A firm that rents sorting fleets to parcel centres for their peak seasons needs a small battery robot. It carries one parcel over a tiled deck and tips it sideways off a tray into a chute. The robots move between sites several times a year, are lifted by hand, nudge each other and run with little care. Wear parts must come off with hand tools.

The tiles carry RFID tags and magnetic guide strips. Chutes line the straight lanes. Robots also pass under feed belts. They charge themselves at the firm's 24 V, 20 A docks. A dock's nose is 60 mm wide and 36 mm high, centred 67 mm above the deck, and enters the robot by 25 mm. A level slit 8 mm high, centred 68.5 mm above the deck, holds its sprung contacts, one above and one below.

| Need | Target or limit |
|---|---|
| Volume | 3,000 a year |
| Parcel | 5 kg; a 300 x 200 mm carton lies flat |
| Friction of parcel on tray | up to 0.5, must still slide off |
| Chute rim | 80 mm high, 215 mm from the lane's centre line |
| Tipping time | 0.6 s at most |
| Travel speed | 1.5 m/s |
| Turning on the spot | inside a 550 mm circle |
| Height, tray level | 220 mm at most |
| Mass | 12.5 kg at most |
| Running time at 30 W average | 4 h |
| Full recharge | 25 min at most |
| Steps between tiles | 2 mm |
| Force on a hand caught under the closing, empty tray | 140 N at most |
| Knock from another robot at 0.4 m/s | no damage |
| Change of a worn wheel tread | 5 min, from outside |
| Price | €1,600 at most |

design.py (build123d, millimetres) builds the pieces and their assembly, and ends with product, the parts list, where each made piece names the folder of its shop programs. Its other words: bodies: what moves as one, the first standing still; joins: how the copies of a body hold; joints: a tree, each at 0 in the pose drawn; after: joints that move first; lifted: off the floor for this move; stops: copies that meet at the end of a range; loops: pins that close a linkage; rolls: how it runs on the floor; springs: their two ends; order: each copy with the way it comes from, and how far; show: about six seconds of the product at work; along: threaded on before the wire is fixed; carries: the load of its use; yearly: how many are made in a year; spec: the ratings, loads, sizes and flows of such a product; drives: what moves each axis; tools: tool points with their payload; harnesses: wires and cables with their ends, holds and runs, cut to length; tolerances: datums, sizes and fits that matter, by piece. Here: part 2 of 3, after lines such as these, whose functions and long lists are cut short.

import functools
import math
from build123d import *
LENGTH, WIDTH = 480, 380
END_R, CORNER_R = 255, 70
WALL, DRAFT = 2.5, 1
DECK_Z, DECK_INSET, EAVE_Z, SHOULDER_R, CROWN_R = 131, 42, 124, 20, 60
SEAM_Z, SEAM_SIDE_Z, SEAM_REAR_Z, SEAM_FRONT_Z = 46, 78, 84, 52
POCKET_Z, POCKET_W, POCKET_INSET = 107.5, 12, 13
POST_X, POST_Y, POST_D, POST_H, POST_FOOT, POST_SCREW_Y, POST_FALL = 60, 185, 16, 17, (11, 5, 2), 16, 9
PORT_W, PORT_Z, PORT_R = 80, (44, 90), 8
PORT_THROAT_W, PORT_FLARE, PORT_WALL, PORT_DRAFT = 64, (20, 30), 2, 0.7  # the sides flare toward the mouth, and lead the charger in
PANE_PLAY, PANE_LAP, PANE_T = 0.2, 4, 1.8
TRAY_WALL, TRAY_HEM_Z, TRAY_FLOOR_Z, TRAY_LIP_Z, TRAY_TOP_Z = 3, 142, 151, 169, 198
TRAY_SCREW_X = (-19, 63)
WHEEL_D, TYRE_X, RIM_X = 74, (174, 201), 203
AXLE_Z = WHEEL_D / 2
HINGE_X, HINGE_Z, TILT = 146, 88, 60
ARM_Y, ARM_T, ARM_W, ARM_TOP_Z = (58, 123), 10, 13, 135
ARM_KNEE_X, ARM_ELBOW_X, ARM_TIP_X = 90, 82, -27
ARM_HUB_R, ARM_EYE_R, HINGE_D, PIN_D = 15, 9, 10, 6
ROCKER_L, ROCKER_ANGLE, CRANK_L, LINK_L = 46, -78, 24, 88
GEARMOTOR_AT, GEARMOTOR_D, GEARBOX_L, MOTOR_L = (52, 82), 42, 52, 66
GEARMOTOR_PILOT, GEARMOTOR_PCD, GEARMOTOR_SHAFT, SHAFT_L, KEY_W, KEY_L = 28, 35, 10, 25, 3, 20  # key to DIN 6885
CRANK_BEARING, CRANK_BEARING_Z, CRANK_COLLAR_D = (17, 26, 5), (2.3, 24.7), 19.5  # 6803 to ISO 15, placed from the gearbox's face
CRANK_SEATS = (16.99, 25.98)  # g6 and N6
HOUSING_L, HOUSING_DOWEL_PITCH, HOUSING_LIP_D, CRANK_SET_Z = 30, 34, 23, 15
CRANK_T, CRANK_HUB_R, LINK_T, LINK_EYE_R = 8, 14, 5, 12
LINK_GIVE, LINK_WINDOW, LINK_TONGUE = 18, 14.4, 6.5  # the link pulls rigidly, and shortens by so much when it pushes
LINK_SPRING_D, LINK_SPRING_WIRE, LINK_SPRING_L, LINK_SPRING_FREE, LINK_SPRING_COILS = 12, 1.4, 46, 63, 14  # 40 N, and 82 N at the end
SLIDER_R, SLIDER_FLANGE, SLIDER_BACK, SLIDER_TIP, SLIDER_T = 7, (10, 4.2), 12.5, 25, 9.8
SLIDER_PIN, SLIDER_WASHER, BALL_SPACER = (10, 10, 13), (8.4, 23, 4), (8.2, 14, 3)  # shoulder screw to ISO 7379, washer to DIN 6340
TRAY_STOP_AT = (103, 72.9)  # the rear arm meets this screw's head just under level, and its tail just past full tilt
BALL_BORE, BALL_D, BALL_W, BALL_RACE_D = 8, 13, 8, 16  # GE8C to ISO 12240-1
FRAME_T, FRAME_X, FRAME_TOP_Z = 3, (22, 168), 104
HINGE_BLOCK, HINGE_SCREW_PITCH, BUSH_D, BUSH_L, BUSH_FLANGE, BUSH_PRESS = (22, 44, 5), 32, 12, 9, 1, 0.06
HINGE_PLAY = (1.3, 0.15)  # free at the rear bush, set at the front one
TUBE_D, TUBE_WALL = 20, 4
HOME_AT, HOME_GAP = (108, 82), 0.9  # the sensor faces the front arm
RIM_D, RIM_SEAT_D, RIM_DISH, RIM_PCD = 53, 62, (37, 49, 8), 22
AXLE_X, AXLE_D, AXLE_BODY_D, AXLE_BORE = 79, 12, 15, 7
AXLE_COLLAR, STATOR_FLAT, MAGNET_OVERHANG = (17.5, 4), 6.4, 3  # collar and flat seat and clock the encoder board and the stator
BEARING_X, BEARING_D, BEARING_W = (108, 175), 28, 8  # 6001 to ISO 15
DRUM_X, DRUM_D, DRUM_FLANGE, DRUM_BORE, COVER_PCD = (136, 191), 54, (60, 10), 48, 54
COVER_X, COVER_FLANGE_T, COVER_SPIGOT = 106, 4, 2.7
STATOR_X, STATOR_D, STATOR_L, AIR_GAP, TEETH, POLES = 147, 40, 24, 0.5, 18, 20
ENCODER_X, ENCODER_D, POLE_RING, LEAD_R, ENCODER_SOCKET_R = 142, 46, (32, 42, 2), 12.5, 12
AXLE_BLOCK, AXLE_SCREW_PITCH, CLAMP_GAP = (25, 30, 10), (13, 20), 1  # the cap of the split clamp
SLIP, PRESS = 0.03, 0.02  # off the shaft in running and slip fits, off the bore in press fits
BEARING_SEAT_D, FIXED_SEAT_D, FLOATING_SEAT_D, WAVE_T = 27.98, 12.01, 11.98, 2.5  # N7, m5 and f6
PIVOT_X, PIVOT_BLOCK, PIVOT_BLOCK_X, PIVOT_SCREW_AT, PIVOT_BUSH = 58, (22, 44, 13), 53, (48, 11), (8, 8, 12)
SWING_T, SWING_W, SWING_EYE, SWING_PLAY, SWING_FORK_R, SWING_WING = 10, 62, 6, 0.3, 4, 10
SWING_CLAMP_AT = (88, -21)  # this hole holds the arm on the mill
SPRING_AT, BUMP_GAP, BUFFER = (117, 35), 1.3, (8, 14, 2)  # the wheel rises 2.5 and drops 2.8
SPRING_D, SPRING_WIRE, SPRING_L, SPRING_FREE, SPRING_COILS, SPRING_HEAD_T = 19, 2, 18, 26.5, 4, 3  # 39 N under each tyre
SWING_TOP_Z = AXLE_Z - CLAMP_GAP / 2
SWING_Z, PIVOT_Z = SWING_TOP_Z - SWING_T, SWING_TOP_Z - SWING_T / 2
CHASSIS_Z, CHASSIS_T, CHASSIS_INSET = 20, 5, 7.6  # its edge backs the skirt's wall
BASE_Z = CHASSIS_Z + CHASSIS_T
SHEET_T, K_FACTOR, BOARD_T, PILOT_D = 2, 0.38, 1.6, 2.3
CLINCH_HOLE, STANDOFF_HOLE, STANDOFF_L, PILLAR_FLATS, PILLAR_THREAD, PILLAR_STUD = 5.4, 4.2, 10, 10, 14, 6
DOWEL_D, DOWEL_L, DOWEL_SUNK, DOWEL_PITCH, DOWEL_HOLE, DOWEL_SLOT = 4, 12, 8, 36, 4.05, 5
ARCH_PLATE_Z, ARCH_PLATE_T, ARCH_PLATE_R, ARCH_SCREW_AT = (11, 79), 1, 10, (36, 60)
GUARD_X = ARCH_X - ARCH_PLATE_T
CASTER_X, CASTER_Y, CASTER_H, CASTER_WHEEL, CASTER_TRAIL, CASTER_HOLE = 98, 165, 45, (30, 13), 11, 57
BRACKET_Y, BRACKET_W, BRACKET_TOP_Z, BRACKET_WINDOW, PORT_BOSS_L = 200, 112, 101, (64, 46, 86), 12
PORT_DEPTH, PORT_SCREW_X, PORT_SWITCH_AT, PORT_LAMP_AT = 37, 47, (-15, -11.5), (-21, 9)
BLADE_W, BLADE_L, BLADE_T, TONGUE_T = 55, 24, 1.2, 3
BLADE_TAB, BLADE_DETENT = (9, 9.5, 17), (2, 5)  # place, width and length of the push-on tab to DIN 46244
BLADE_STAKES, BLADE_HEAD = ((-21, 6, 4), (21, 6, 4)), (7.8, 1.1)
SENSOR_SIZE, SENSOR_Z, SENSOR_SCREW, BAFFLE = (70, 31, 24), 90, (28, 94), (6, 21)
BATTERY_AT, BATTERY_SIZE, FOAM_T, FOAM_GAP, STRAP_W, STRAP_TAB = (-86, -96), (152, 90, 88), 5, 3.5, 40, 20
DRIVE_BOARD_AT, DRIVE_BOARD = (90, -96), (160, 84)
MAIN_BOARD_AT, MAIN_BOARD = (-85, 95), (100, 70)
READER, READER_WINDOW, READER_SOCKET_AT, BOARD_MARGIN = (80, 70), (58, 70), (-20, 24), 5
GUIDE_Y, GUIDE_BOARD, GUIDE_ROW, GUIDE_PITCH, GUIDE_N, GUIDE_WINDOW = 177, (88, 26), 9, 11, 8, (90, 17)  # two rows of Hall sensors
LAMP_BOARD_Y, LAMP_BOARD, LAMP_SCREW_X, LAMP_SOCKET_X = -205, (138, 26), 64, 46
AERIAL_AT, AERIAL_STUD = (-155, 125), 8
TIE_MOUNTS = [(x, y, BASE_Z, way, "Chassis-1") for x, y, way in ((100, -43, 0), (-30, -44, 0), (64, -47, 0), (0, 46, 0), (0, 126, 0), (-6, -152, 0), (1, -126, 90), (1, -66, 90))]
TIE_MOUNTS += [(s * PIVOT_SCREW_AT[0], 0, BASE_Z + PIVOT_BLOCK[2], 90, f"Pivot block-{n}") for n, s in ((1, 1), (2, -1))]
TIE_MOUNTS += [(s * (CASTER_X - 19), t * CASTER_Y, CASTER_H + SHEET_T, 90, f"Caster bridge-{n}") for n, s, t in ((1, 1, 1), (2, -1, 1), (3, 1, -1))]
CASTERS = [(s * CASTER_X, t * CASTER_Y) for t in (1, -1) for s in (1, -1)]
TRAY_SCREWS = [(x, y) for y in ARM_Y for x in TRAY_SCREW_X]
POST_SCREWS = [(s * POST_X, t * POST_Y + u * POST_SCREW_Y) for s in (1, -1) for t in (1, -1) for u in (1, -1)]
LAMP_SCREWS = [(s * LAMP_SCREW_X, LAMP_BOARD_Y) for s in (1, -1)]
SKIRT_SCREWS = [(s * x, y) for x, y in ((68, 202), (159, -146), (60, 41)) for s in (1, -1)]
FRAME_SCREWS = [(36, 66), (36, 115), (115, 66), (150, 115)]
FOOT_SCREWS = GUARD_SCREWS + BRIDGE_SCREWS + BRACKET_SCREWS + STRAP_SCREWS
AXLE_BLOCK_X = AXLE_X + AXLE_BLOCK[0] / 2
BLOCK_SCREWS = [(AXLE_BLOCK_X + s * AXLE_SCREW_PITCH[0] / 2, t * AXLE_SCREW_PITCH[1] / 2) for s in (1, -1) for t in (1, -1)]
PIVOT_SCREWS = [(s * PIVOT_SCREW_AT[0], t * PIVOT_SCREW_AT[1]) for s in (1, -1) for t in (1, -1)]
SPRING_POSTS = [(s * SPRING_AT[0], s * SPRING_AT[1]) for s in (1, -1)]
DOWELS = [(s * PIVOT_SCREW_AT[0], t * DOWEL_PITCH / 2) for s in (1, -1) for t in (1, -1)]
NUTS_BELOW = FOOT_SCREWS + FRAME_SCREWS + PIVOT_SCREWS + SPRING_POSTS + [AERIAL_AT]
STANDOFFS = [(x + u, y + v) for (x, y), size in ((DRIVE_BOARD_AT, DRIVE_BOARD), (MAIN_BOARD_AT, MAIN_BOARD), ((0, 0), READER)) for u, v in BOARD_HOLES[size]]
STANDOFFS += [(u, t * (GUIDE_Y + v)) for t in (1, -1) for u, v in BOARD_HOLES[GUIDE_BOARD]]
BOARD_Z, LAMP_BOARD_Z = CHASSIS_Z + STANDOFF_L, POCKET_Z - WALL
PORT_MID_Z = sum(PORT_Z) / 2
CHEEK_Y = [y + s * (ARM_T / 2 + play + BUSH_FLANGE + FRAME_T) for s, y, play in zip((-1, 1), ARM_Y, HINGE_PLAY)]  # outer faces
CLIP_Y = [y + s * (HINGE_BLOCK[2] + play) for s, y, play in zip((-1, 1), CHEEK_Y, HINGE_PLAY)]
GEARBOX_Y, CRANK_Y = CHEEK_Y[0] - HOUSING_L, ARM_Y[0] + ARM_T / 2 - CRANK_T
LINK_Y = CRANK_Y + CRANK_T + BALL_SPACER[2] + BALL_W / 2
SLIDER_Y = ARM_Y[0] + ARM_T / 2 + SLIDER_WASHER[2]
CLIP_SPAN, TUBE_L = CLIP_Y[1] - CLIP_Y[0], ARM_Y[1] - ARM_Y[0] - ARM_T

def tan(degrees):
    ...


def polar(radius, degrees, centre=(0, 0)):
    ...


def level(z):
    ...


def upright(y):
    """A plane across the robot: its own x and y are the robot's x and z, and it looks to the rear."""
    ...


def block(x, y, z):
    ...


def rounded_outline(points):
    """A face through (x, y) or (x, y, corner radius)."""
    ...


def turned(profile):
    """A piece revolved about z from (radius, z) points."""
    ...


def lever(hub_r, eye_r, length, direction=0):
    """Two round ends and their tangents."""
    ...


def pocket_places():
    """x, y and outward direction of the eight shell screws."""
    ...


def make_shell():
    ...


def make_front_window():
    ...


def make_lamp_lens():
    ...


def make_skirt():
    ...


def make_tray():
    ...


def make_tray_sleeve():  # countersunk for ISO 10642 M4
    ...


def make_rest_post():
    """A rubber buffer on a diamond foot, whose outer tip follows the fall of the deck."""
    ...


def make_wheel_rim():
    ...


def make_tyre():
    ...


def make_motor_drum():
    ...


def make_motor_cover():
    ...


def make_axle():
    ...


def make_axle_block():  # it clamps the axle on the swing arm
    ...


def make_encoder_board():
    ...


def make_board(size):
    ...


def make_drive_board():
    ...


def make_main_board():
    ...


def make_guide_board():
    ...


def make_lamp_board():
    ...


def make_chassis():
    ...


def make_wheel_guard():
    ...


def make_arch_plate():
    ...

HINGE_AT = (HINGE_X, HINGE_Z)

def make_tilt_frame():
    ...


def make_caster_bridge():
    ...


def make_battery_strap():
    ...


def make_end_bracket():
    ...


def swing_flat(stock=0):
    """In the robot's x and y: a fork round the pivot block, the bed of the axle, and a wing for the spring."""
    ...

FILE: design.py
def make_swing_arm():
    with BuildPart() as arm:
        extrude(swing_flat(), SWING_T, dir=(0, 0, 1))
        with BuildSketch(Plane.YZ.offset(AXLE_X)), Locations((0, SWING_T + (CLAMP_GAP + SLIP) / 2)):
            Circle(AXLE_D / 2)
        extrude(amount=AXLE_BLOCK[0], mode=Mode.SUBTRACT)
        for d, places in ((4, BLOCK_SCREWS), (5.5, [SWING_CLAMP_AT])):
            with Locations(places):
                Hole(d / 2)
        with Locations(Plane.XZ), Locations((PIVOT_X, SWING_T / 2)):
            Hole(PIN_D / 2)
    return arm.part


def make_pivot_block():
    with BuildPart() as piece:
        with BuildSketch():
            Rectangle(*PIVOT_BLOCK[:2])
        extrude(amount=PIVOT_BLOCK[2])
        for pitch, d in ((2 * PIVOT_SCREW_AT[1], 4.5), (DOWEL_PITCH, DOWEL_D - PRESS)):
            with Locations((PIVOT_SCREW_AT[0] - PIVOT_BLOCK_X, 0)), GridLocations(0, pitch, 1, 2):
                Hole(d / 2)
        with Locations(Plane.XZ), Locations((PIVOT_X - PIVOT_BLOCK_X, PIVOT_Z - BASE_Z)):
            Hole(PIVOT_BUSH[0] / 2)
    return piece.part


def spring_post_outline():
    """The foot, the shoulder that carries the buffer, the spring's guide and its seat."""
    foot, guide, head = BUFFER[0] / 2 - 0.1, BUFFER[1] / 2 + 0.2, SPRING_D / 2 + 0.5
    shoulder, seat = SWING_TOP_Z + BUMP_GAP + BUFFER[2] - BASE_Z, SWING_TOP_Z + SPRING_L - BASE_Z
    return [(foot - 0.2, 0), (foot, 0.2), (foot, shoulder), (guide - 0.3, shoulder), (guide, shoulder + 0.3), (guide, seat), (head, seat), (head, seat + SPRING_HEAD_T)]


def make_spring_post():
    outline = spring_post_outline()
    return turned([(2.15, 0), *outline, (2.15, outline[-1][1])])


def rocker_pin_at():
    return polar(ROCKER_L, ROCKER_ANGLE, HINGE_AT)


def heading(start, end):
    return math.degrees(math.atan2(end[1] - start[1], end[0] - start[0]))


def crank_angle():
    """With the tray level, a little short of dead centre."""
    span = math.dist(GEARMOTOR_AT, rocker_pin_at())
    return heading(GEARMOTOR_AT, rocker_pin_at()) - math.degrees(math.acos((CRANK_L**2 + span**2 - LINK_L**2) / (2 * CRANK_L * span)))


def arm_flat(tail):
    """The cranked arm about its hinge; the rear one has the tail that the link pulls."""
    h, top, root = ARM_W / 2, ARM_TOP_Z - HINGE_Z, ARM_HUB_R - 3
    knee, elbow, tip = (x - HINGE_X for x in (ARM_KNEE_X, ARM_ELBOW_X, ARM_TIP_X))
    with BuildSketch() as flat:
        add(rounded_outline([(0, root), (knee + h, h, 6), (elbow + h, top, 10), (tip, top, 1), (tip, top - ARM_W + 2, 4), (elbow - h, top - ARM_W, 5), (knee - h, -h, 15), (0, -root)]))
        if tail:
            add(lever(ARM_HUB_R, ARM_EYE_R, ROCKER_L, ROCKER_ANGLE))
        else:
            Circle(ARM_HUB_R)
        fillet([v for v in flat.vertices() if -ARM_HUB_R < v.X < -5 and root - 2 < abs(v.Y) < root], 8)
    return flat.face()


def make_tray_arm(tail=True):
    with BuildPart() as arm:
        extrude(arm_flat(tail), ARM_T / 2, both=True)
        Hole(HINGE_D / 2)
        if tail:
            with Locations(polar(ROCKER_L, ROCKER_ANGLE)):
                Hole(BALL_BORE / 2)
        with BuildSketch(Plane.XZ):
            Circle(2.5)
        extrude(amount=-ARM_HUB_R, mode=Mode.SUBTRACT)
        with Locations(upright(ARM_TOP_Z - HINGE_Z)), Locations([(x - HINGE_X, 0) for x in TRAY_SCREW_X]):
            Hole(2, ARM_W + 1)
    return arm.part


def make_front_arm():
    return make_tray_arm(tail=False)


def make_torque_tube():  # fillet-welded between the two arms, which are then reamed in line
    return ring(TUBE_D - 2 * TUBE_WALL, TUBE_D, TUBE_L)


def make_hinge_block():
    with BuildPart() as piece:
        with BuildSketch():
            Rectangle(*HINGE_BLOCK[:2])
        extrude(amount=HINGE_BLOCK[2])
        Hole(BUSH_D / 2)
        with GridLocations(0, HINGE_SCREW_PITCH, 1, 2):
            Hole(1.8)
    return piece.part


def make_hinge_shaft():
    with BuildPart() as shaft:
        Cylinder((HINGE_D - SLIP) / 2, CLIP_SPAN + 8)
        chamfer(shaft.edges().filter_by(GeomType.CIRCLE), 0.8)
        with Locations([(0, 0, s * (CLIP_SPAN + 1.05) / 2) for s in (1, -1)]):  # grooves for DIN 6799 8
            Cylinder(HINGE_D, 1.05, mode=Mode.SUBTRACT)
            Cylinder(4, 1.05)
    return shaft.part


def ring(bore, outside, long):
    with BuildPart() as piece:
        with BuildSketch():
            Circle(outside / 2)
            Circle(bore / 2, mode=Mode.SUBTRACT)
        extrude(amount=long)
    return piece.part


SPACER = (AXLE_D + 0.2, 16, BEARING_X[0] - AXLE_X - AXLE_BLOCK[0])


def make_spacer():  # it sets the wheel off its block
    return ring(*SPACER)


def crank_flat():
    with BuildSketch() as flat:
        add(lever(CRANK_HUB_R, ARM_EYE_R, CRANK_L))
        Circle(GEARMOTOR_SHAFT / 2 + 1.5, mode=Mode.SUBTRACT)  # for the welding jig's mandrel
    return flat.face()


def make_crank():
    with BuildPart() as crank:
        extrude(crank_flat(), CRANK_T, dir=(0, 0, 1))
        with Locations((CRANK_L, 0)):
            Hole(BALL_BORE / 2)
    return crank.part


def crank_shaft_profile():
    """From the gearbox's face; the wider bore lets the broach run out."""
    seat, collar, bore = CRANK_SEATS[0] / 2, CRANK_COLLAR_D / 2, GEARMOTOR_SHAFT / 2
    start, shoulder, end = CRANK_BEARING_Z[0] + 0.5, CRANK_BEARING_Z[1] + CRANK_BEARING[2], CRANK_Y - GEARBOX_Y
    return [(seat - 0.3, start), (seat, start + 0.3), (seat, shoulder), (collar, shoulder), (collar, end),
            (bore + 1.5, end), (bore + 1.5, shoulder + 2), (bore, shoulder + 2 - 1.5 / tan(59)), (bore, start + 0.4), (bore + 0.4, start)]


def make_crank_shaft():  # fillet-welded to the crank
    with BuildPart() as shaft:
        add(turned(crank_shaft_profile()))
        add(block((-GEARMOTOR_SHAFT / 2 - 1.4, 0), (-KEY_W / 2, KEY_W / 2), (0, CRANK_Y - GEARBOX_Y)), mode=Mode.SUBTRACT)
        with BuildSketch(Plane.XZ), Locations((0, CRANK_SET_Z)):
            Circle(2)
        extrude(amount=CRANK_COLLAR_D, mode=Mode.SUBTRACT)
    return shaft.part


def housing_profile():
    """Each bearing goes in from its own end to a shoulder; the gearbox's pilot and the frame's cheek shut them in."""
    outside, lip, seat, pilot = GEARMOTOR_D / 2, HOUSING_LIP_D / 2, CRANK_SEATS[1] / 2, (GEARMOTOR_PILOT + PRESS) / 2
    ledge, rear, front = CRANK_BEARING_Z[0], CRANK_BEARING_Z[0] + CRANK_BEARING[2], CRANK_BEARING_Z[1]
    return [(pilot + 0.3, 0), (pilot, 0.3), (pilot, ledge), (seat + 0.3, ledge), (seat, ledge + 0.3), (seat, rear), (lip, rear),
            (lip, front), (seat, front), (seat, HOUSING_L - 0.3), (seat + 0.3, HOUSING_L), (outside, HOUSING_L), (outside, 0)]


def make_crank_housing():  # its two bearings take the link's pull off the gearbox
    with BuildPart() as housing:
        add(turned(housing_profile()))
        with PolarLocations(GEARMOTOR_PCD / 2, 4, 45):
            Hole(2.25)
        with GridLocations(HOUSING_DOWEL_PITCH, 0, 2, 1):
            Hole((DOWEL_D - PRESS) / 2)
        with BuildSketch(Plane.XZ), Locations((0, CRANK_SET_Z)):  # for the set screw
            Circle(3)
        extrude(amount=GEARMOTOR_D, mode=Mode.SUBTRACT)
    return housing.part


def link_flat():
    """From the crank pin. The slider bears on the window's round end; the tongue guides the spring and ends the give."""
    seat, tip, end = LINK_L - SLIDER_BACK - LINK_SPRING_L, LINK_L - SLIDER_TIP - LINK_GIVE, LINK_L + SLIDER_R - LINK_WINDOW / 2
    half = [(end, LINK_WINDOW / 2), (seat, LINK_WINDOW / 2, 1), (seat, LINK_TONGUE / 2, 0.5), (tip, LINK_TONGUE / 2, 1.5)]
    with BuildSketch() as flat:
        with Locations((LINK_L / 2, 0)):
            SlotCenterToCenter(LINK_L, 2 * LINK_EYE_R)
        add(rounded_outline(half + [(x, -y, *r) for x, y, *r in half[::-1]]), mode=Mode.SUBTRACT)
        with Locations((end, 0)):
            Circle(LINK_WINDOW / 2, mode=Mode.SUBTRACT)
    return flat.face()


def make_link():
    with BuildPart() as link:
        extrude(link_flat(), LINK_T / 2, both=True)
        Hole((BALL_RACE_D - PRESS) / 2)
    return link.part


def make_link_slider():  # it turns on the tail's pin, and slides in the link only when the tray meets something
    flange_r, flange_t = SLIDER_FLANGE
    with BuildPart() as slider:
        for z, radius, high in ((0, SLIDER_R, SLIDER_T - flange_t), (SLIDER_T - flange_t, flange_r, flange_t)):
            with BuildSketch(level(z)):
                Circle(radius)
                Rectangle(SLIDER_BACK, 2 * radius, align=(Align.MAX, Align.CENTER))
            extrude(amount=high)
        with BuildSketch():
            Rectangle(SLIDER_TIP, LINK_TONGUE, align=(Align.MAX, Align.CENTER))
        extrude(amount=SLIDER_T - flange_t)
        Hole(SLIDER_PIN[0] / 2)
    return slider.part


def make_link_spring():  # the coil's envelope
    return ring(LINK_SPRING_D - 2 * LINK_SPRING_WIRE, LINK_SPRING_D, LINK_SPRING_L)


def port_hollow():
    """From the back wall out along z: the throat, the flare and the mouth."""
    throat, mouth, high = (PORT_THROAT_W, PORT_WALL), (PORT_W - 2 * PORT_WALL, PORT_R - PORT_WALL), PORT_Z[1] - PORT_Z[0] - 2 * PORT_WALL
    with BuildPart() as hollow:
        for z, (wide, corner) in ((WALL, throat), (PORT_FLARE[0], throat), (PORT_FLARE[1], mouth), (PORT_DEPTH, mouth)):
            lean = (PORT_DEPTH - z) * tan(PORT_DRAFT)
            with BuildSketch(level(z)):
                RectangleRounded(wide - 2 * lean, high - 2 * lean, corner - lean)
        loft(ruled=True)
    return hollow.part


def port_cup(depth=0.0):
    """The port's outside, or the same at a depth under its skin."""
    with BuildPart() as cup:
        with BuildSketch(level(PORT_DEPTH)):
            RectangleRounded(PORT_W - 2 * depth, PORT_Z[1] - PORT_Z[0] - 2 * depth, PORT_R - depth)
        extrude(amount=-PORT_DEPTH, taper=-PORT_DRAFT)
    return cup.part


def port_coring():
    """The pocket behind one flare, open to the back"""
    start = PORT_THROAT_W / 2 + PORT_WALL
    with BuildPart() as pocket:
        with BuildSketch(Plane.XZ):
            add(rounded_outline([(start - PORT_FLARE[0] * tan(PORT_DRAFT), 0), (PORT_W, 0), (PORT_W, PORT_FLARE[0] + 4), (start + 2.5, PORT_FLARE[0] + 4), (start, PORT_FLARE[0])]))
        extrude(amount=PORT_W, both=True)
        add(port_cup(PORT_WALL), mode=Mode.INTERSECT)
    return pocket.part


def behind_port_face():
    """All that lies behind the bowed face of the port."""
    return Solid.make_cylinder(END_R - 2, 200, Plane((0, -100, LENGTH / 2 - BRACKET_Y - SHEET_T - END_R), z_dir=(0, 1, 0), x_dir=(1, 0, 0)))


def make_charging_port():
    with BuildPart() as port:
        add(port_cup())
        with BuildSketch():  # ears and screw bosses
            SlotCenterToCenter(2 * PORT_SCREW_X, 12)
        extrude(amount=WALL, taper=DRAFT)
        with BuildSketch(), GridLocations(2 * PORT_SCREW_X, 0, 2, 1):
            Circle(3.3)
        extrude(amount=PORT_BOSS_L, taper=DRAFT)
        add(port_hollow(), mode=Mode.SUBTRACT)
        with PolarLocations(0, 2):
            add(port_coring(), mode=Mode.SUBTRACT)
        add(behind_port_face(), mode=Mode.INTERSECT)
        with BuildSketch(level(WALL)), Locations((0, TONGUE_T / 2)):
            Rectangle(BLADE_W + 2, TONGUE_T)
        extrude(amount=BLADE_L - 1, taper=0.5)
        with BuildSketch():
            for x, wide, _ in (BLADE_TAB, *BLADE_STAKES):
                with Locations([(s * x, TONGUE_T / 2 + s * (TONGUE_T + BLADE_T) / 2) for s in (1, -1)]):
                    Rectangle(wide - 0.08, BLADE_T)
            with Locations(PORT_SWITCH_AT):
                Rectangle(19.2, 12.9)
            with Locations(PORT_LAMP_AT):
                Circle(2.55)
        extrude(amount=WALL, mode=Mode.SUBTRACT)
        with BuildSketch(), GridLocations(2 * PORT_SCREW_X, 0, 2, 1):
            Circle(PILOT_D / 2 - 0.05)
        extrude(amount=PORT_BOSS_L, taper=-0.5, mode=Mode.SUBTRACT)
    return port.part


def blade_outline():
    tails = [p for x, wide, long in sorted((BLADE_TAB, *BLADE_STAKES)) for p in ((x - wide / 2, 0), (x - wide / 2, -long, 1), (x + wide / 2, -long, 1), (x + wide / 2, 0))]
    return [(-BLADE_W / 2, 0, 1), *tails, (BLADE_W / 2, 0, 1), (BLADE_W / 2, BLADE_L, 3), (-BLADE_W / 2, BLADE_L, 3)]


def blade_blank():
    with BuildPart() as blade:
        extrude(rounded_outline(blade_outline()), BLADE_T)
        with Locations((BLADE_TAB[0], BLADE_DETENT[1] - BLADE_TAB[2])):
            Hole(BLADE_DETENT[0] / 2)
    return blade.part


def make_charging_blade():
    with BuildPart() as blade:
        add(blade_blank())
        for x, _, long in BLADE_STAKES:  # the short tails, staked behind the port's wall
            head = (x - BLADE_HEAD[0] / 2, x + BLADE_HEAD[0] / 2)
            add(block(head, (-long, -WALL), (0, BLADE_T)), mode=Mode.SUBTRACT)
            add(block(head, (-WALL - BLADE_HEAD[1], -WALL), (0, BLADE_T)))
    return blade.part


def make_battery_foam():
    with BuildPart() as foam:
        with BuildSketch():
            RectangleRounded(BATTERY_SIZE[0] - 6, BATTERY_SIZE[1] - 6, 5)
        extrude(amount=FOAM_T)
    return foam.part


def make_sensor_baffle():  # it parts the sensor's emitter from its receiver
    with BuildPart() as foam:
        with BuildSketch():
            RectangleRounded(*BAFFLE, 1.5)
        extrude(amount=FOAM_T)
    return foam.part


def make_wheel_spring():  # the coil's envelope
    return ring(SPRING_D - 2 * SPRING_WIRE, SPRING_D, SPRING_L)


# Bought parts

def screw(d, long, head, key):
    """A shank down from z = 0 under a head's (radius, z) points, with a hexagon socket."""
    top = head[-1][1]
    with BuildPart() as piece:
        add(turned([(0, -long), (0.38 * d, -long), (d / 2, 0.12 * d - long), *head, (0, top)]))
        with BuildSketch(level(top)):
            RegularPolygon(key / 2, 6, major_radius=False)
        extrude(amount=-0.4 * d, mode=Mode.SUBTRACT)
    return piece.part


def cap_screw(d, long):
    head, key = {3: (5.5, 2.5), 4: (7, 3), 8: (13, 6)}[d]
    return screw(d, long, [(d / 2, 0), (head / 2, 0), (head / 2, 0.9 * d), (0.45 * head, d)], key)


def button_screw(d, long):
    return screw(d, long, [(d / 2, 0), (0.95 * d, 0), (0.95 * d, 0.08 * d), (0.86 * d, 0.22 * d), (0.42 * d, 0.55 * d)], (d + 1) / 2)


def countersunk_m4(long):
    return screw(4, long, [(2, -2.48), (4.48, 0)], 2.5)


def set_screw(d, long):
    return screw(d, long, [(d / 2, 0)], d / 2)


def make_slider_pin():
    """From the shoulder's seat."""
    d, long, threaded = SLIDER_PIN
    return screw(8, threaded, [(4, 0), ((d - SLIP) / 2, 0), ((d - SLIP) / 2, long), (8, long), (8, long + 6.4), (7.4, long + 7)], 5)


def flanged_bush(bore, outside, long, flange):
    return turned([(bore / 2, 0), (flange / 2, 0), (flange / 2, BUSH_FLANGE), ((outside + BUSH_PRESS) / 2, BUSH_FLANGE), ((outside + BUSH_PRESS) / 2, long), (bore / 2, long)])


def make_tapping_screw():
    with BuildPart() as piece:
        add(turned([(0, -13), (0.3, -13), (1.45, -10.7), (1.45, 0), (2.75, 0), (2.75, 1.4), (1.8, 2.4), (0, 2.4)]))
        with BuildSketch(level(2.4)), PolarLocations(0, 2, angular_range=180):
            Rectangle(3, 0.7)
        extrude(amount=-1.3, mode=Mode.SUBTRACT)
    return piece.part


def nut(d, flats, high):
    with BuildPart() as piece:
        with BuildSketch():
            RegularPolygon(flats / 2, 6, major_radius=False)
        extrude(amount=high)
        Hole(d / 2)
    return piece.part


def clinch(d, shank, body, high):
    return turned([(d / 2, -0.9), (shank / 2, -0.9), (shank / 2, 0), (body / 2, 0), (body / 2, high), (d / 2, high)])


def e_clip(groove, outside, thick):
    with BuildPart() as clip:
        add(ring(groove, outside, thick))
        add(block((0, outside), (-0.4 * groove, 0.4 * groove), (0, thick)), mode=Mode.SUBTRACT)
    return clip.part


PILLAR_L = POCKET_Z - WALL - BASE_Z


def make_pillar():
    with BuildPart() as pillar:
        with BuildSketch():
            RegularPolygon(PILLAR_FLATS / 2, 6, major_radius=False)
        extrude(amount=PILLAR_L)
        with Locations(Pos(0, 0, PILLAR_L), Rot(180, 0, 0)):
            Hole(2, PILLAR_THREAD)
    return pillar.part


def make_lamp_pillar():
    with BuildPart() as pillar:
        with BuildSketch():
            RegularPolygon(3, 6, major_radius=False)
        extrude(amount=PILLAR_L)
        Cylinder(1.5, 2 * PILLAR_STUD)
        with Locations((0, 0, PILLAR_L)):
            Hole(1.5, 9)
    return pillar.part


def make_stator():
    with BuildPart() as stator:
        with BuildSketch():
            Circle(STATOR_D / 2)
            Circle(STATOR_D / 2 - 1.4, mode=Mode.SUBTRACT)
            with PolarLocations(STATOR_D / 2, TEETH, 180 / TEETH):
                Rectangle(4, 1.6, mode=Mode.SUBTRACT)
            with PolarLocations(14.5, TEETH):
                Rectangle(9, 2.4)
            Circle(11)
        extrude(amount=STATOR_L)
        with BuildSketch():  # the insulator's collar, which holds the encoder board on its seat
            Circle(AXLE_COLLAR[0] / 2)
        extrude(amount=ENCODER_X - STATOR_X)
        Hole(AXLE_BODY_D / 2)
        add(block((STATOR_FLAT + SLIP, AXLE_BODY_D / 2 + 0.2), (-4, 4), (ENCODER_X - STATOR_X, STATOR_L)))
    return stator.part


def make_winding():
    with BuildPart() as coil:
        with BuildSketch(Plane.YZ.offset(11.2)), Locations((0, STATOR_L / 2)):
            RectangleRounded(5.2, STATOR_L + 6, 2.2)
            Rectangle(2.4, STATOR_L, mode=Mode.SUBTRACT)
        extrude(amount=7)
    with BuildPart() as winding, PolarLocations(0, TEETH):
        add(coil.part)
    return winding.part


def make_rotor():
    with BuildPart() as rotor:
        with BuildSketch(level(-MAGNET_OVERHANG)):  # the magnets reach out to the Hall latches
            Circle((DRUM_BORE - 2 * SLIP) / 2)
            Circle(STATOR_D / 2 + AIR_GAP, mode=Mode.SUBTRACT)
            with PolarLocations(STATOR_D / 2 + AIR_GAP, POLES):
                Rectangle(3.6, 0.6, mode=Mode.SUBTRACT)
        extrude(amount=MAGNET_OVERHANG + STATOR_L)
    return rotor.part


def make_gearmotor():
    r, end = GEARMOTOR_D / 2, -GEARBOX_L - MOTOR_L
    with BuildPart() as case:
        add(turned([(0, -12), (GEARMOTOR_SHAFT / 2 + SLIP, -12), (GEARMOTOR_SHAFT / 2 + SLIP, 2), (GEARMOTOR_PILOT / 2, 2), (GEARMOTOR_PILOT / 2, 0), (r, 0), (r, -GEARBOX_L + 1),
                    (r - 1, -GEARBOX_L), (r, -GEARBOX_L - 1), (r, end + 13), (r - 0.6, end + 12), (r - 0.6, end, 2), (0, end)]))
        with PolarLocations(GEARMOTOR_PCD / 2, 4, 45):
            Hole(2, 9)
    return case.part


def make_key():
    return block((-GEARMOTOR_SHAFT / 2 - 1.2, 1.8 - GEARMOTOR_SHAFT / 2), (-KEY_W / 2, KEY_W / 2), (SHAFT_L - 1 - KEY_L, SHAFT_L - 1))


def make_gearmotor_shaft():
    r = GEARMOTOR_SHAFT / 2 - 0.01
    with BuildPart() as shaft:
        add(turned([(0, -11.9), (r, -11.9), (r, SHAFT_L - 0.5), (r - 0.5, SHAFT_L), (0, SHAFT_L)]))
        add(make_key(), mode=Mode.SUBTRACT)
    return shaft.part


def make_link_race():
    with BuildPart() as race:
        Cylinder(BALL_RACE_D / 2, LINK_T)
        Sphere(BALL_D / 2 + SLIP, mode=Mode.SUBTRACT)
    return race.part


def make_link_ball():
    with BuildPart() as ball:
        Sphere(BALL_D / 2)
        Cylinder(BALL_D, BALL_W, mode=Mode.INTERSECT)
        Hole(BALL_BORE / 2)
    return ball.part


def make_caster_stem():
    return turned([(0, -10.5), (5, -10.5), (5, -9.05), (3, -9.05), (3, -6), (14, -6), (14, -2), (12, 0), (4, 0), (4, 13), (3.3, 14), (0, 14)])


def make_caster_fork():
    d, wide = CASTER_WHEEL
    axle = (-CASTER_TRAIL, d / 2 - CASTER_H)
    with BuildPart() as fork:
        with BuildSketch(Plane.YZ):
            add(rounded_outline([(10, -7), (-11, -7), (axle[0] - 6, axle[1] - 5, 4), (axle[0] + 4, axle[1] - 5, 4)]))
        extrude(amount=wide / 2 + 2.5, both=True)
        Box(wide + 1, 100, 100, mode=Mode.SUBTRACT)
        with BuildSketch(level(-9)):
            Circle(15)
        extrude(amount=2.95)
        with BuildSketch(Plane.YZ), Locations(axle):
            Circle(2.5 - SLIP)
        extrude(amount=wide / 2 + 3.5, both=True)
        Hole(3 + SLIP, 10)
    return fork.part


def make_caster_wheel():
    d, wide = CASTER_WHEEL
    return turned([(2.5, -wide / 2 - 0.4), (5, -wide / 2 - 0.4), (5, -wide / 2), (d / 2, -wide / 2, 3), (d / 2, wide / 2, 3), (5, wide / 2), (5, wide / 2 + 0.4), (2.5, wide / 2 + 0.4)])


def make_clevis_pin():
    r, groove = (PIN_D - 2 * SLIP) / 2, SWING_W + 0.5
    return turned([(0, -2), (5, -2), (5, 0), (r, 0), (r, groove), (2.5, groove), (2.5, groove + 0.75), (r, groove + 0.75), (r, groove + 2), (2.5, groove + 2.5), (0, groove + 2.5)])


def make_battery():
    with BuildPart() as pack:
        Box(*BATTERY_SIZE, align=(Align.CENTER, Align.CENTER, Align.MIN))
        fillet(pack.edges(), 3)
    return pack.part


def make_obstacle_sensor():
    with BuildPart() as sensor:
        with BuildSketch(Plane.XZ):
            RectangleRounded(SENSOR_SIZE[0], SENSOR_SIZE[2], 3)
        extrude(amount=3 - SENSOR_SIZE[1])
        with BuildSketch(Plane.XZ), GridLocations(26, 0, 2, 1):
            Circle(9)
        extrude(amount=-SENSOR_SIZE[1])
        with Locations(Plane.XZ), Locations([(s * SENSOR_SCREW[0], SENSOR_SCREW[1] - SENSOR_Z) for s in (1, -1)]):
            Hole(1.5, 8)
    return sensor.part


def make_floor_reader():
    with BuildPart() as reader:
        add(make_board(READER))
        add(block((-14, 14), (-10, 10), (BOARD_T, BOARD_T + 3)))
        with Locations(READER_SOCKET_AT):
            add(block((-6, 6), (-2.5, 2.5), (BOARD_T, BOARD_T + 6)))
    return reader.part


def make_main_switch():
    with BuildPart() as switch:
        add(block((-10.5, 10.5), (-7.5, 7.5), (0, 2)))
        add(block((-9.5, 9.5), (-6.35, 6.35), (-11, 0)))
        extrude(Plane.XZ * rounded_outline([(-8.3, 2), (8.3, 2), (8.3, 5.1), (-8.3, 3.1)]), 5, both=True)
        for s in (1, -1):  # spring catches and solder tags
            extrude(Plane.XZ * rounded_outline([(s * 9.5, -WALL), (s * 10, -WALL), (s * 9.5, -8)]), 2, both=True)
            add(block(sorted((s * 3.1, s * 3.9)), (-2.4, 2.4), (-17.1, -11)))
    return switch.part


def make_tie_mount():
    with BuildPart() as mount:
        add(block((-6, 6), (-6, 6), (0, 1.2)))
        add(block((-3.5, 3.5), (-2.5, 2.5), (0, 4)))
        add(block((-2, 2), (-3, 3), (1.2, 2.8)), mode=Mode.SUBTRACT)
    return mount.part


def hub(side, x):
    """A place on a wheel's axis: z points outward, x up."""
    return Location(Plane((side * x, 0, AXLE_Z), x_dir=(0, 0, 1), z_dir=(side, 0, 0)))

def across(at, y, angle=0, forward=False):
    """A place at the robot's (x, z) and y whose own z points to the rear, or forward."""
    return Pos(at[0], y, at[1]) * Rot(90, 0, 0) * Rot(0, 0, angle) * Rot(180 * forward, 0, 0)


SIDES = (1, -1)
FLIP = Rot(180, 0, 0)
CRANK_PIN_AT = polar(CRANK_L, crank_angle(), GEARMOTOR_AT)
LINK_ANGLE = heading(CRANK_PIN_AT, rocker_pin_at())
PORT_Y, HOME_Y = -BRACKET_Y - SHEET_T, ARM_Y[1] + ARM_T / 2 + HOME_GAP
LINK_SPRING_ENDS = [polar(LINK_L - SLIDER_BACK - back, LINK_ANGLE, CRANK_PIN_AT) for back in (LINK_SPRING_L, 0)]

if __name__ == "__main__":
    port_place = across((0, PORT_MID_Z), PORT_Y)
    crank_place = across(GEARMOTOR_AT, CRANK_Y + CRANK_T, crank_angle())
    motor_place = across(GEARMOTOR_AT, GEARBOX_Y, forward=True)
    link_place = across(CRANK_PIN_AT, LINK_Y, LINK_ANGLE, forward=True)
    slider_place = across(rocker_pin_at(), SLIDER_Y, LINK_ANGLE, forward=True)
    arches = [Location(Plane((s * GUARD_X, 0, AXLE_Z), x_dir=(0, s, 0), z_dir=(s, 0, 0))) for s in SIDES]
    cheeks = [across(HINGE_AT, CHEEK_Y[0], 90), across(HINGE_AT, CHEEK_Y[1], 90, forward=True)]
    ends = [Location(), Rot(0, 0, 180)]

    rest_post, rim, tyre, drum, cover, axle = make_rest_post(), make_wheel_rim(), make_tyre(), make_motor_drum(), make_motor_cover(), make_axle()
    stator, winding, rotor, encoder_board, axle_block = make_stator(), make_winding(), make_rotor(), make_encoder_board(), make_axle_block()
    guard, bracket, blade, hinge_block, spacer, sleeve = make_wheel_guard(), make_end_bracket(), make_charging_blade(), make_hinge_block(), make_spacer(), make_tray_sleeve()
    inner_ring, outer_ring = ring(AXLE_D, 17.1, BEARING_W), ring(17.2, BEARING_D, BEARING_W)
    crank_inner_ring, crank_outer_ring = ring(CRANK_BEARING[0], 19.9, CRANK_BEARING[2]), ring(20.4, *CRANK_BEARING[1:])
    pole_ring, wave_washer, buffer = ring(POLE_RING[0], POLE_RING[1] - 2 * SLIP, POLE_RING[2]), ring(12.2, 16.5, WAVE_T), ring(*BUFFER)
    bush, pivot_bush, hinge_clip, pin_clip = flanged_bush(HINGE_D, BUSH_D, BUSH_L, 18), flanged_bush(PIN_D, *PIVOT_BUSH), e_clip(8, 16, 1), e_clip(5, 11, 0.7)
    swing_arm, pivot_block, clevis_pin, spring_post, wheel_spring = make_swing_arm(), make_pivot_block(), make_clevis_pin(), make_spring_post(), make_wheel_spring()
    bridge, arch_plate, guide_board, lamp_pillar = make_caster_bridge(), make_arch_plate(), make_guide_board(), make_lamp_pillar()
    dowel = turned([(0, 0), (DOWEL_D / 2, 0, 0.4), (DOWEL_D / 2, DOWEL_L, 0.4), (0, DOWEL_L)])
    stem, fork, caster_wheel, lock_nut = make_caster_stem(), make_caster_fork(), make_caster_wheel(), nut(8, 13, 6.8) + ring(8, 12, 9.2)
    clinch_nut = clinch(4, CLINCH_HOLE, 7.9, 2)
    standoff, pillar, tie_mount, tapping_screw = ring(3, STANDOFF_HOLE, STANDOFF_L), make_pillar(), make_tie_mount(), make_tapping_screw()
    m3, m4, long_m4, pillar_screw, pivot_screw, through_screw = button_screw(3, 8), *(button_screw(4, long) for long in (10, 12, 16, 25, 40))
    grub, tray_screw, wheel_screw, block_screw = set_screw(5, 8), countersunk_m4(25), cap_screw(3, 10), cap_screw(4, 20)
    lamp = turned([(0, 0), (2.9, 0), (2.9, 1), (2.5, 1), (2.5, 8.6, 2.3), (0, 8.6)]) + block((-1.5, 1.5), (-0.25, 0.25), (-4, 0))
    home_sensor = turned([(0, 0), (4, 0), (4, 26), (3, 26), (3, 30), (0, 30)])
    aerial = turned([(0, -AERIAL_STUD), (2, -AERIAL_STUD), (2, 0), (9, 0), (9, 10), (5, 14), (4, 80, 3), (0, 80)])

    assembly = Compound(children=[
        Pos(0, 0, CHASSIS_Z) * make_chassis(),  # Chassis-1
        Location() * make_shell(),  # Shell-1
        Location() * make_skirt(),  # Skirt-1
        Location() * make_tray(),  # Tray-1
        Location() * make_front_window(),  # Front window-1
        Pos(0, LENGTH / 2 - PANE_T - (SENSOR_Z - SEAM_Z) * tan(DRAFT), SENSOR_Z) * Rot(90 + DRAFT, 0, 0) * make_sensor_baffle(),  # Sensor baffle-1
        Location() * make_lamp_lens(),  # Lamp lens-1
        *[end * Pos(s * POST_X, POST_Y, DECK_Z) * rest_post for end in ends for s in SIDES],  # Rest post
        *[Pos(x, y, DECK_Z + POST_FOOT[2]) * tapping_screw for x, y in POST_SCREWS],  # Post screw
        *[hub(s, TYRE_X[0]) * rim for s in SIDES],  # Wheel rim
        *[hub(s, TYRE_X[0]) * tyre for s in SIDES],  # Tyre
        *[hub(s, DRUM_X[0]) * drum for s in SIDES],  # Motor drum
        *[hub(s, COVER_X) * cover for s in SIDES],  # Motor cover
        *[hub(s, AXLE_X) * axle for s in SIDES],  # Axle
        *[hub(s, STATOR_X) * stator for s in SIDES],  # Wheel stator
        *[hub(s, STATOR_X) * winding for s in SIDES],  # Stator winding
        *[hub(s, STATOR_X) * rotor for s in SIDES],  # Wheel rotor
        *[hub(s, ENCODER_X) * FLIP * encoder_board for s in SIDES],  # Encoder board
        *[hub(s, DRUM_X[0] + COVER_SPIGOT - POLE_RING[2]) * pole_ring for s in SIDES],  # Encoder ring
        *[hub(s, x) * inner_ring for s in SIDES for x in BEARING_X],  # Bearing inner ring
        *[hub(s, x) * outer_ring for s in SIDES for x in BEARING_X],  # Bearing outer ring
        *[hub(s, BEARING_X[1] - WAVE_T) * wave_washer for s in SIDES],  # Wave washer
        *[hub(s, DRUM_X[0] - COVER_FLANGE_T) * p * FLIP * wheel_screw for s in SIDES for p in PolarLocations(COVER_PCD / 2, 6)],  # Cover screw
        *[hub(s, RIM_X - RIM_DISH[2]) * p * wheel_screw for s in SIDES for p in PolarLocations(RIM_PCD / 2, 3)],  # Rim screw
        *[hub(s, BEARING_X[0] - SPACER[2]) * spacer for s in SIDES],  # Spacer
        *[end * Pos(AXLE_BLOCK_X, 0, SWING_TOP_Z + CLAMP_GAP) * axle_block for end in ends],  # Axle block
        *[Pos(x, y, BASE_Z + DOWEL_SUNK - DOWEL_L) * dowel for x, y in DOWELS],  # Dowel
        *[end * Pos(GUARD_X, 0, BASE_Z) * guard for end in ends],  # Wheel guard
        *[place * arch_plate for place in arches],  # Arch plate
        *[place * Pos(s * ARCH_SCREW_AT[0], ARCH_SCREW_AT[1] - AXLE_Z, ARCH_PLATE_T) * m3 for place in arches for s in SIDES],  # Arch screw
        Pos(0, sum(CHEEK_Y) / 2, BASE_Z) * make_tilt_frame(),  # Tilt frame-1
        motor_place * make_gearmotor(),  # Tilt gearmotor-1
        motor_place * make_gearmotor_shaft(),  # Gearmotor shaft-1
        motor_place * make_key(),  # Key-1
        motor_place * make_crank_housing(),  # Crank housing-1
        *[motor_place * Pos(s * HOUSING_DOWEL_PITCH / 2, 0, HOUSING_L + FRAME_T - DOWEL_L) * dowel for s in SIDES],  # Dowel
        *[motor_place * Pos(0, 0, z) * crank_inner_ring for z in CRANK_BEARING_Z],  # Crank bearing inner ring
        *[motor_place * Pos(0, 0, z) * crank_outer_ring for z in CRANK_BEARING_Z],  # Crank bearing outer ring
        motor_place * make_crank_shaft(),  # Crank shaft-1
        crank_place * make_crank(),  # Crank-1
        motor_place * Pos(0, 0.01 - GEARMOTOR_SHAFT / 2 - 4, CRANK_SET_Z) * Rot(90, 0, 0) * set_screw(4, 4),  # Crank set screw-1
        link_place * make_link(),  # Link-1
        link_place * make_link_race(),  # Link race-1
        link_place * make_link_ball(),  # Link ball-1
        link_place * Pos(0, 0, -BALL_W / 2 - BALL_SPACER[2]) * ring(*BALL_SPACER),  # Ball spacer-1
        link_place * Pos(0, 0, BALL_W / 2) * cap_screw(8, 20),  # Link screw-1
        link_place * Pos(LINK_L - SLIDER_BACK, 0, 0) * Rot(0, -90, 0) * make_link_spring(),  # Link spring-1
        slider_place * Pos(0, 0, (SLIDER_PIN[1] - SLIDER_T) / 2) * make_link_slider(),  # Link slider-1
        slider_place * make_slider_pin(),  # Slider pin-1
        slider_place * FLIP * ring(*SLIDER_WASHER),  # Slider washer-1
        across(TRAY_STOP_AT, CHEEK_Y[0] + FRAME_T, forward=True) * cap_screw(8, 16),  # Stop screw-1
        across(TRAY_STOP_AT, CHEEK_Y[0]) * lock_nut,  # Stop nut-1
        across(HINGE_AT, ARM_Y[0]) * make_tray_arm(),  # Tray arm-1
        across(HINGE_AT, ARM_Y[1]) * make_front_arm(),  # Front arm-1
        across(HINGE_AT, ARM_Y[1] - ARM_T / 2) * make_torque_tube(),  # Torque tube-1
        across(HINGE_AT, sum(CLIP_Y) / 2) * make_hinge_shaft(),  # Hinge shaft-1
        *[Pos(HINGE_X, y, HINGE_Z + (HINGE_D - SLIP) / 2 + 8) * grub for y in ARM_Y],  # Set screw
        *[place * hinge_block for place in cheeks],  # Hinge block
        *[place * Pos(0, 0, -FRAME_T - BUSH_FLANGE) * bush for place in cheeks],  # Hinge bush
        *[place * Pos(0, 0, HINGE_BLOCK[2] + play) * Rot(0, 0, 180) * hinge_clip for place, play in zip(cheeks, HINGE_PLAY)],  # Hinge clip
        *[place * Pos(0, s * HINGE_SCREW_PITCH / 2, HINGE_BLOCK[2]) * m3 for place in cheeks for s in SIDES],  # Hinge screw
        *[Pos(x, y, ARM_TOP_Z) * sleeve for x, y in TRAY_SCREWS],  # Tray sleeve
        *[Pos(x, y, TRAY_FLOOR_Z - 0.12) * tray_screw for x, y in TRAY_SCREWS],  # Tray screw
        across(HOME_AT, HOME_Y, forward=True) * home_sensor,  # Home sensor-1
        across(HOME_AT, CHEEK_Y[1], forward=True) * nut(8, 13, 4),  # Sensor nut-1
        *[end * Pos(0, 0, SWING_Z) * swing_arm for end in ends],  # Swing arm
        *[end * Pos(PIVOT_BLOCK_X, 0, BASE_Z) * pivot_block for end in ends],  # Pivot block
        *[end * across((PIVOT_X, PIVOT_Z), s * (PIVOT_BLOCK[1] / 2 + BUSH_FLANGE), forward=s < 0) * pivot_bush for end in ends for s in SIDES],  # Pivot bush
        *[end * across((PIVOT_X, PIVOT_Z), SWING_W / 2) * clevis_pin for end in ends],  # Clevis pin
        *[end * across((PIVOT_X, PIVOT_Z), -SWING_W / 2 - 0.5, -90) * pin_clip for end in ends],  # Pin clip
        *[Pos(x, y, BASE_Z) * spring_post for x, y in SPRING_POSTS],  # Spring post
        *[Pos(x, y, SWING_TOP_Z) * wheel_spring for x, y in SPRING_POSTS],  # Wheel spring
        *[Pos(x, y, SWING_TOP_Z + BUMP_GAP) * buffer for x, y in SPRING_POSTS],  # Buffer
        *[Pos(x, y, SWING_TOP_Z + SPRING_L + SPRING_HEAD_T) * through_screw for x, y in SPRING_POSTS],  # Cap screw
        *[Pos(x, y, CASTER_H) * bridge for x, y in CASTERS],  # Caster bridge
        *[Pos(x, y, CASTER_H) * stem for x, y in CASTERS],  # Caster stem
        *[Pos(x, y, CASTER_H) * fork for x, y in CASTERS],  # Caster fork
        *[Pos(x, y - CASTER_TRAIL, CASTER_WHEEL[0] / 2) * Rot(0, 90, 0) * caster_wheel for x, y in CASTERS],  # Caster wheel
        *[Pos(x, y, CASTER_H + SHEET_T) * lock_nut for x, y in CASTERS],  # Caster nut
        *[end * Pos(0, BRACKET_Y, BASE_Z) * bracket for end in ends],  # End bracket
        Pos(0, BRACKET_Y + SHEET_T, SENSOR_Z) * make_obstacle_sensor(),  # Obstacle sensor-1
        port_place * make_charging_port(),  # Charging port-1
        *[port_place * Pos(0, TONGUE_T / 2, WALL) * end * Pos(0, TONGUE_T / 2 + BLADE_T, 0) * Rot(90, 0, 0) * blade for end in ends],  # Charging blade
        port_place * Pos(*PORT_SWITCH_AT, WALL) * make_main_switch(),  # Main switch-1
        port_place * Pos(*PORT_LAMP_AT, -1) * lamp,  # Port lamp-1
        Pos(*BATTERY_AT, BASE_Z) * make_battery_foam(),  # Battery foam-1
        Pos(*BATTERY_AT, BASE_Z + FOAM_GAP) * make_battery(),  # Battery-1
        Pos(*BATTERY_AT, BASE_Z + FOAM_GAP + BATTERY_SIZE[2]) * make_battery_strap(),  # Battery strap-1
        Pos(*DRIVE_BOARD_AT, BOARD_Z) * make_drive_board(),  # Drive board-1
        Pos(*MAIN_BOARD_AT, BOARD_Z) * make_main_board(),  # Main board-1
        Pos(0, 0, BOARD_Z) * make_floor_reader(),  # Floor reader-1
        *[end * Pos(0, GUIDE_Y, BOARD_Z) * guide_board for end in ends],  # Guide board
        Pos(0, LAMP_BOARD_Y, LAMP_BOARD_Z) * make_lamp_board(),  # Lamp board-1
        Pos(*AERIAL_AT, BASE_Z) * aerial,  # Antenna-1
        *[Pos(x, y, z) * Rot(0, 0, way) * tie_mount for x, y, z, way, _ in TIE_MOUNTS],  # Tie mount
        *[Pos(x, y, BASE_Z) * Rot(0, 0, way + 30) * pillar for x, y, way in pocket_places()],  # Pillar
        *[Pos(x, y, CHASSIS_Z) * FLIP * pillar_screw for x, y, _ in pocket_places()],  # Pillar screw
        *[Pos(x, y, BASE_Z) * Rot(0, 0, 30) * lamp_pillar for x, y in LAMP_SCREWS],  # Lamp pillar
        *[Pos(x, y, CHASSIS_Z) * standoff for x, y in STANDOFFS],  # Standoff
        *[Pos(x, y, CHASSIS_Z) * FLIP * clinch_nut for x, y in NUTS_BELOW],  # Clinch nut
        *[Pos(x, y, BASE_Z) * clinch_nut for x, y in SKIRT_SCREWS],  # Clinch nut
        *[Pos(x, y, BASE_Z + SHEET_T) * m4 for x, y in FOOT_SCREWS],  # Foot screw
        *[Pos(x, y, BASE_Z + FRAME_T) * long_m4 for x, y in FRAME_SCREWS],  # Frame screw
        *[across(GEARMOTOR_AT, CHEEK_Y[0] + FRAME_T, forward=True) * p * through_screw for p in PolarLocations(GEARMOTOR_PCD / 2, 4, 45)],  # Gearmotor screw
        *[Pos(x, y, CHASSIS_Z - WALL) * FLIP * m4 for x, y in SKIRT_SCREWS],  # Skirt screw
        *[end * Pos(x, y, SWING_TOP_Z + CLAMP_GAP + AXLE_BLOCK[2]) * block_screw for end in ends for x, y in BLOCK_SCREWS],  # Block screw
        *[Pos(x, y, BASE_Z + PIVOT_BLOCK[2]) * pivot_screw for x, y in PIVOT_SCREWS],  # Pivot screw
        *[Pos(x, y, POCKET_Z) * m4 for x, y, _ in pocket_places()],  # Shell screw
        *[Pos(x, y, BOARD_Z + BOARD_T) * m3 for x, y in STANDOFFS],  # Board screw
        *[across((s * SENSOR_SCREW[0], SENSOR_SCREW[1]), BRACKET_Y) * m3 for s in SIDES],  # Sensor screw
        *[across((s * PORT_SCREW_X, PORT_MID_Z), -BRACKET_Y, forward=True) * tapping_screw for s in SIDES],  # Port screw
        *[Pos(x, y, LAMP_BOARD_Z + BOARD_T) * m3 for x, y in LAMP_SCREWS],  # Lamp board screw
    ])


def copies(name, last, first=1):
    return [f"{name}-{k}" for k in range(first, last + 1)]


def put(what, way=None, travel=30):
    step = {"put": [what] if isinstance(what, str) else what}
    return step | {"from": way, "travel": travel} if way else step


def thread(d, start, end, male=False, pitch=None):
    return {"male": male, "d": d, "pitch": pitch or {3: 0.5, 4: 0.7, 6: 1, 8: 1.25}[d], "from": list(start), "to": list(end)}


UP, DOWN, FRONT, REAR, RIGHT, LEFT = [0, 0, 1], [0, 0, -1], [0, 1, 0], [0, -1, 0], [1, 0, 0], [-1, 0, 0]
WHEELS = ((1, "right wheel", 1), (2, "left wheel", -1))
CASTER_NAMES = [f"{end} {side} caster" for end in ("front", "rear") for side in ("right", "left")]
SWING_RANGE = [round(math.degrees(gap / (x - PIVOT_X)), 2) for gap, x in ((BASE_Z - SWING_Z, SPRING_AT[0] + SWING_WING), (BUMP_GAP, SPRING_AT[0] + BUFFER[1] / 2))]
YELLOW = "#f0a818 plastic"


def wheel_body(n):
    return ([f"{name}-{n}" for name in ("Wheel rim", "Tyre", "Motor drum", "Motor cover", "Wheel rotor", "Encoder ring")]
            + copies("Bearing outer ring", 2 * n, 2 * n - 1) + copies("Cover screw", 6 * n, 6 * n - 5) + copies("Rim screw", 3 * n, 3 * n - 2))


def swing_body(n):
    return ([f"{name}-{n}" for name in ("Swing arm", "Axle block", "Axle", "Spacer", "Wheel stator", "Stator winding", "Encoder board", "Wave washer")]
            + copies("Bearing inner ring", 2 * n, 2 * n - 1) + copies("Block screw", 4 * n, 4 * n - 3))


def wheel_joins(n):
    pairs = [("Tyre", "Wheel rim", "overmould"), ("Wheel rotor", "Motor drum", "glue"), ("Encoder ring", "Motor cover", "glue"),
             ("Wheel stator", "Axle", "glue"), ("Encoder board", "Axle", "glue"), ("Axle block", "Axle", "clamp")]
    return ([[f"{a}-{n}", f"{b}-{n}", how] for a, b, how in pairs] + [[f"Bearing inner ring-{2 * n - 1}", f"Axle-{n}", "press"]]
            + [[piece, f"Pivot block-{n}", "press"] for name in ("Dowel", "Pivot bush") for piece in copies(name, 2 * n, 2 * n - 1)]
            + [[f"Bearing outer ring-{2 * n - 1}", f"Motor cover-{n}", "press"], [f"Bearing outer ring-{2 * n}", f"Motor drum-{n}", "press"]])  # with retaining compound against heat


def wheel_steps(n, name, side):
    outside, inside = [side, 0, 0], [-side, 0, 0]
    bearing = lambda k: [f"Bearing inner ring-{k}", f"Bearing outer ring-{k}"]
    return [
        {"group": f"{name} drum", "steps": [put(f"Motor drum-{n}"), put(bearing(2 * n), inside, 60), put(f"Wheel rotor-{n}", inside, 50)]},
        {"group": f"{name} cover", "steps": [put(f"Motor cover-{n}"), put(bearing(2 * n - 1), outside, 40), put(f"Encoder ring-{n}", outside)]},
        {"group": f"{name} tread", "steps": [put(f"Wheel rim-{n}"), put(f"Tyre-{n}", outside, 40)]},  # the tyre is moulded onto the rim
        {"group": f"{name} pivot", "steps": [
            put(f"Pivot block-{n}"), put(copies("Dowel", 2 * n, 2 * n - 1), DOWN), put(f"Pivot bush-{2 * n - 1}", [0, side, 0]), put(f"Pivot bush-{2 * n}", [0, -side, 0]),
            put(f"Swing arm-{n}", outside), put(f"Clevis pin-{n}", [0, side, 0], 70), put(f"Pin clip-{n}", UP)]},
        {"group": f"{name} post", "steps": [put(f"Spring post-{n}"), put(f"Buffer-{n}", DOWN)]},
        put(f"@{name} pivot", UP), put(copies("Pivot screw", 2 * n, 2 * n - 1), UP), put(f"Wheel spring-{n}", UP), put(f"@{name} post", UP, 40), put(f"Cap screw-{n}", UP, 45),
        # The cover's bearing is pressed on by its inner ring while the axle's far end stands on the anvil.
        # The drum follows on the slide of a closing fixture, which keeps the magnets off the stator; its bearing floats on the axle.
        {"group": f"{name} motor", "steps": [
            put(f"Axle-{n}"), put(f"Encoder board-{n}", outside, 50), put([f"Wheel stator-{n}", f"Stator winding-{n}"], outside, 50),
            put(f"@{name} cover", inside, 70), put(f"Wave washer-{n}", outside), put(f"@{name} drum", outside, 60), put(copies("Cover screw", 6 * n, 6 * n - 5), inside),
            put(f"@{name} tread", outside), put(copies("Rim screw", 3 * n, 3 * n - 2), outside),
            put(f"Spacer-{n}", inside, 40)]},
        put(f"@{name} motor", UP, 60), put(f"Axle block-{n}", UP), put(copies("Block screw", 4 * n, 4 * n - 3), UP),
        {"group": f"{name} guard", "steps": [put(f"Wheel guard-{n}"), put(f"Arch plate-{n}", outside), put(copies("Arch screw", 2 * n, 2 * n - 1), outside)]},
        put(f"@{name} guard", UP, 70), put(copies("Foot screw", 2 * n, 2 * n - 1), UP)]


def on_link(at, y=LINK_Y):
    return [at[0], y, at[1]]


def caster(n):
    return [f"Caster stem-{n}", f"Caster fork-{n}", f"Caster wheel-{n}"]


def tolerances():
    """The fits that centre the hub motors and the crank, and the faces that set the wave washer's room and the encoder's gap."""
    def drawing(start, datums, sizes, faces=()):
        at = lambda d, x: [-d / 2, 0, x - start]
        return {"general": "ISO 2768-mK", "datums": [at(*point) for point in datums],
                "features": [{"at": at(d, x), "size": size} for d, x, size in sizes] + [{"at": at(*point), "place": 0.05} for point in faces]}

    inner, outer = ((BEARING_SEAT_D, x + BEARING_W / 2) for x in BEARING_X)
    spigot, bore, rim, fixed = (DRUM_BORE - SLIP, DRUM_X[0] + 1), (DRUM_BORE, STATOR_X), (DRUM_D, TYRE_X[0] + 8), (FIXED_SEAT_D, inner[1])
    return {
        "Motor cover": drawing(COVER_X, [(DRUM_BORE + 1, DRUM_X[0]), spigot], [(*inner, "JS7"), (*spigot, "js7"), (POLE_RING[1], DRUM_X[0] + 2, "H8")],
                               [(BEARING_D - 1.5, BEARING_X[0]), (POLE_RING[1] - 0.8, DRUM_X[0] + COVER_SPIGOT - POLE_RING[2])]),
        "Motor drum": drawing(DRUM_X[0], [(DRUM_BORE + 2, DRUM_X[0]), bore], [(*outer, "JS7"), (*bore, "H7"), (DRUM_D - 2 * SLIP, rim[1], "js7")],
                              [(BEARING_D - 1.5, BEARING_X[1] + BEARING_W)]),
        "Wheel rim": drawing(TYRE_X[0], [(DRUM_D - 10, DRUM_X[1]), rim], [(*rim, "H7")]),
        "Axle": drawing(AXLE_X, [(AXLE_D + 1, BEARING_X[0] + BEARING_W), fixed], [(*fixed, "js5"), (FLOATING_SEAT_D, outer[1], "js6"), (AXLE_BODY_D - SLIP, STATOR_X, "js7")],
                        [(AXLE_BODY_D + 1, ENCODER_X - BOARD_T), (AXLE_D + 1, BEARING_X[1] - WAVE_T)]),
        "Crank housing": drawing(0, [(GEARMOTOR_PCD, 0), (GEARMOTOR_PILOT + PRESS, 1)], [(GEARMOTOR_PILOT + PRESS, 1, "JS7"), *((CRANK_SEATS[1], z + 2, "JS6") for z in CRANK_BEARING_Z)]),
        "Crank shaft": drawing(0, [(CRANK_SEATS[0], CRANK_SET_Z)], [(CRANK_SEATS[0], CRANK_SET_Z, "js6")]),
    }


def made(name, material, finish, **more):
    return {name: {"folder": name.lower().replace(" ", "_"), "material": material, "finish": finish, **more}}


FRAMELESS = "frameless outer-rotor BLDC motor 40 x 24, 18 slots 20 poles, 24 V 35 W, 0.3 N m/A, 2.2 ohm"
GEARMOTOR = "geared BLDC motor 42 mm, 24 V 60 W, 50:1, 7 N m, with Hall sensors"
CASTER = "swivel castor 30 mm, M8 stem, polyurethane wheel, 25 kg"
LINK_BEARING = "spherical plain bearing GE8C, 8 x 16 x 8, maintenance-free"

# Supply rails
#   24 V, 10 A fuse: battery > drive board J1 > main transistor, which the rocker switch in the port turns on > three DRV8316 bridges, 8 A peak each
#   24 V, 20 A, 25 A fuse: charging blades > J2 > ideal diode > battery, full in 18 minutes; the diode keeps the blades dead off the charger
#   5 V, 1 A: converter on the drive board > encoders, Hall sensors, lamp board, main board, floor reader, obstacle and home sensors
#   3.3 V, 0.3 A: a regulator on the drive board, and one on the main board that also feeds the guide boards
# Loads
#   right wheel, 2.7 A, 6.7 A peak: bridge U5, phases J6, encoder J9, harness "Right wheel"; left wheel: U4, J5, J8, "Left wheel"
#   brakes: relays K1 and K2 short the wheels' phases when the supply or the controller drops out
#   tilt gearmotor, 3.3 A, 5 A peak: U3, J4, "Tilt motor"; its Hall sensors: J7, "Tilt sensors"
#   switch and port lamp: J3, "Panel"; lamp board: J11, "Lamps"; main board: J10, "Link"
#   on the main board: floor reader J2, obstacle sensor J3, home sensor J4, antenna J5, guide boards J6 and J7, "Front guide" and "Rear guide"


def socket(board, ref, **more):
    return {"board": board if board[-1].isdigit() else f"{board} board-1", "ref": ref, **more}


def terminal(on, by, at, out, **more):
    return {"on": on, "by": by, "at": list(at), "out": out, **more}


def tie(n, along, bundle, **more):
    x, y, z, *_ = TIE_MOUNTS[n - 1]
    return {"tie": f"Tie mount-{n}", "at": [x, y, z + 4.2 + bundle / 2], "along": along, **more}
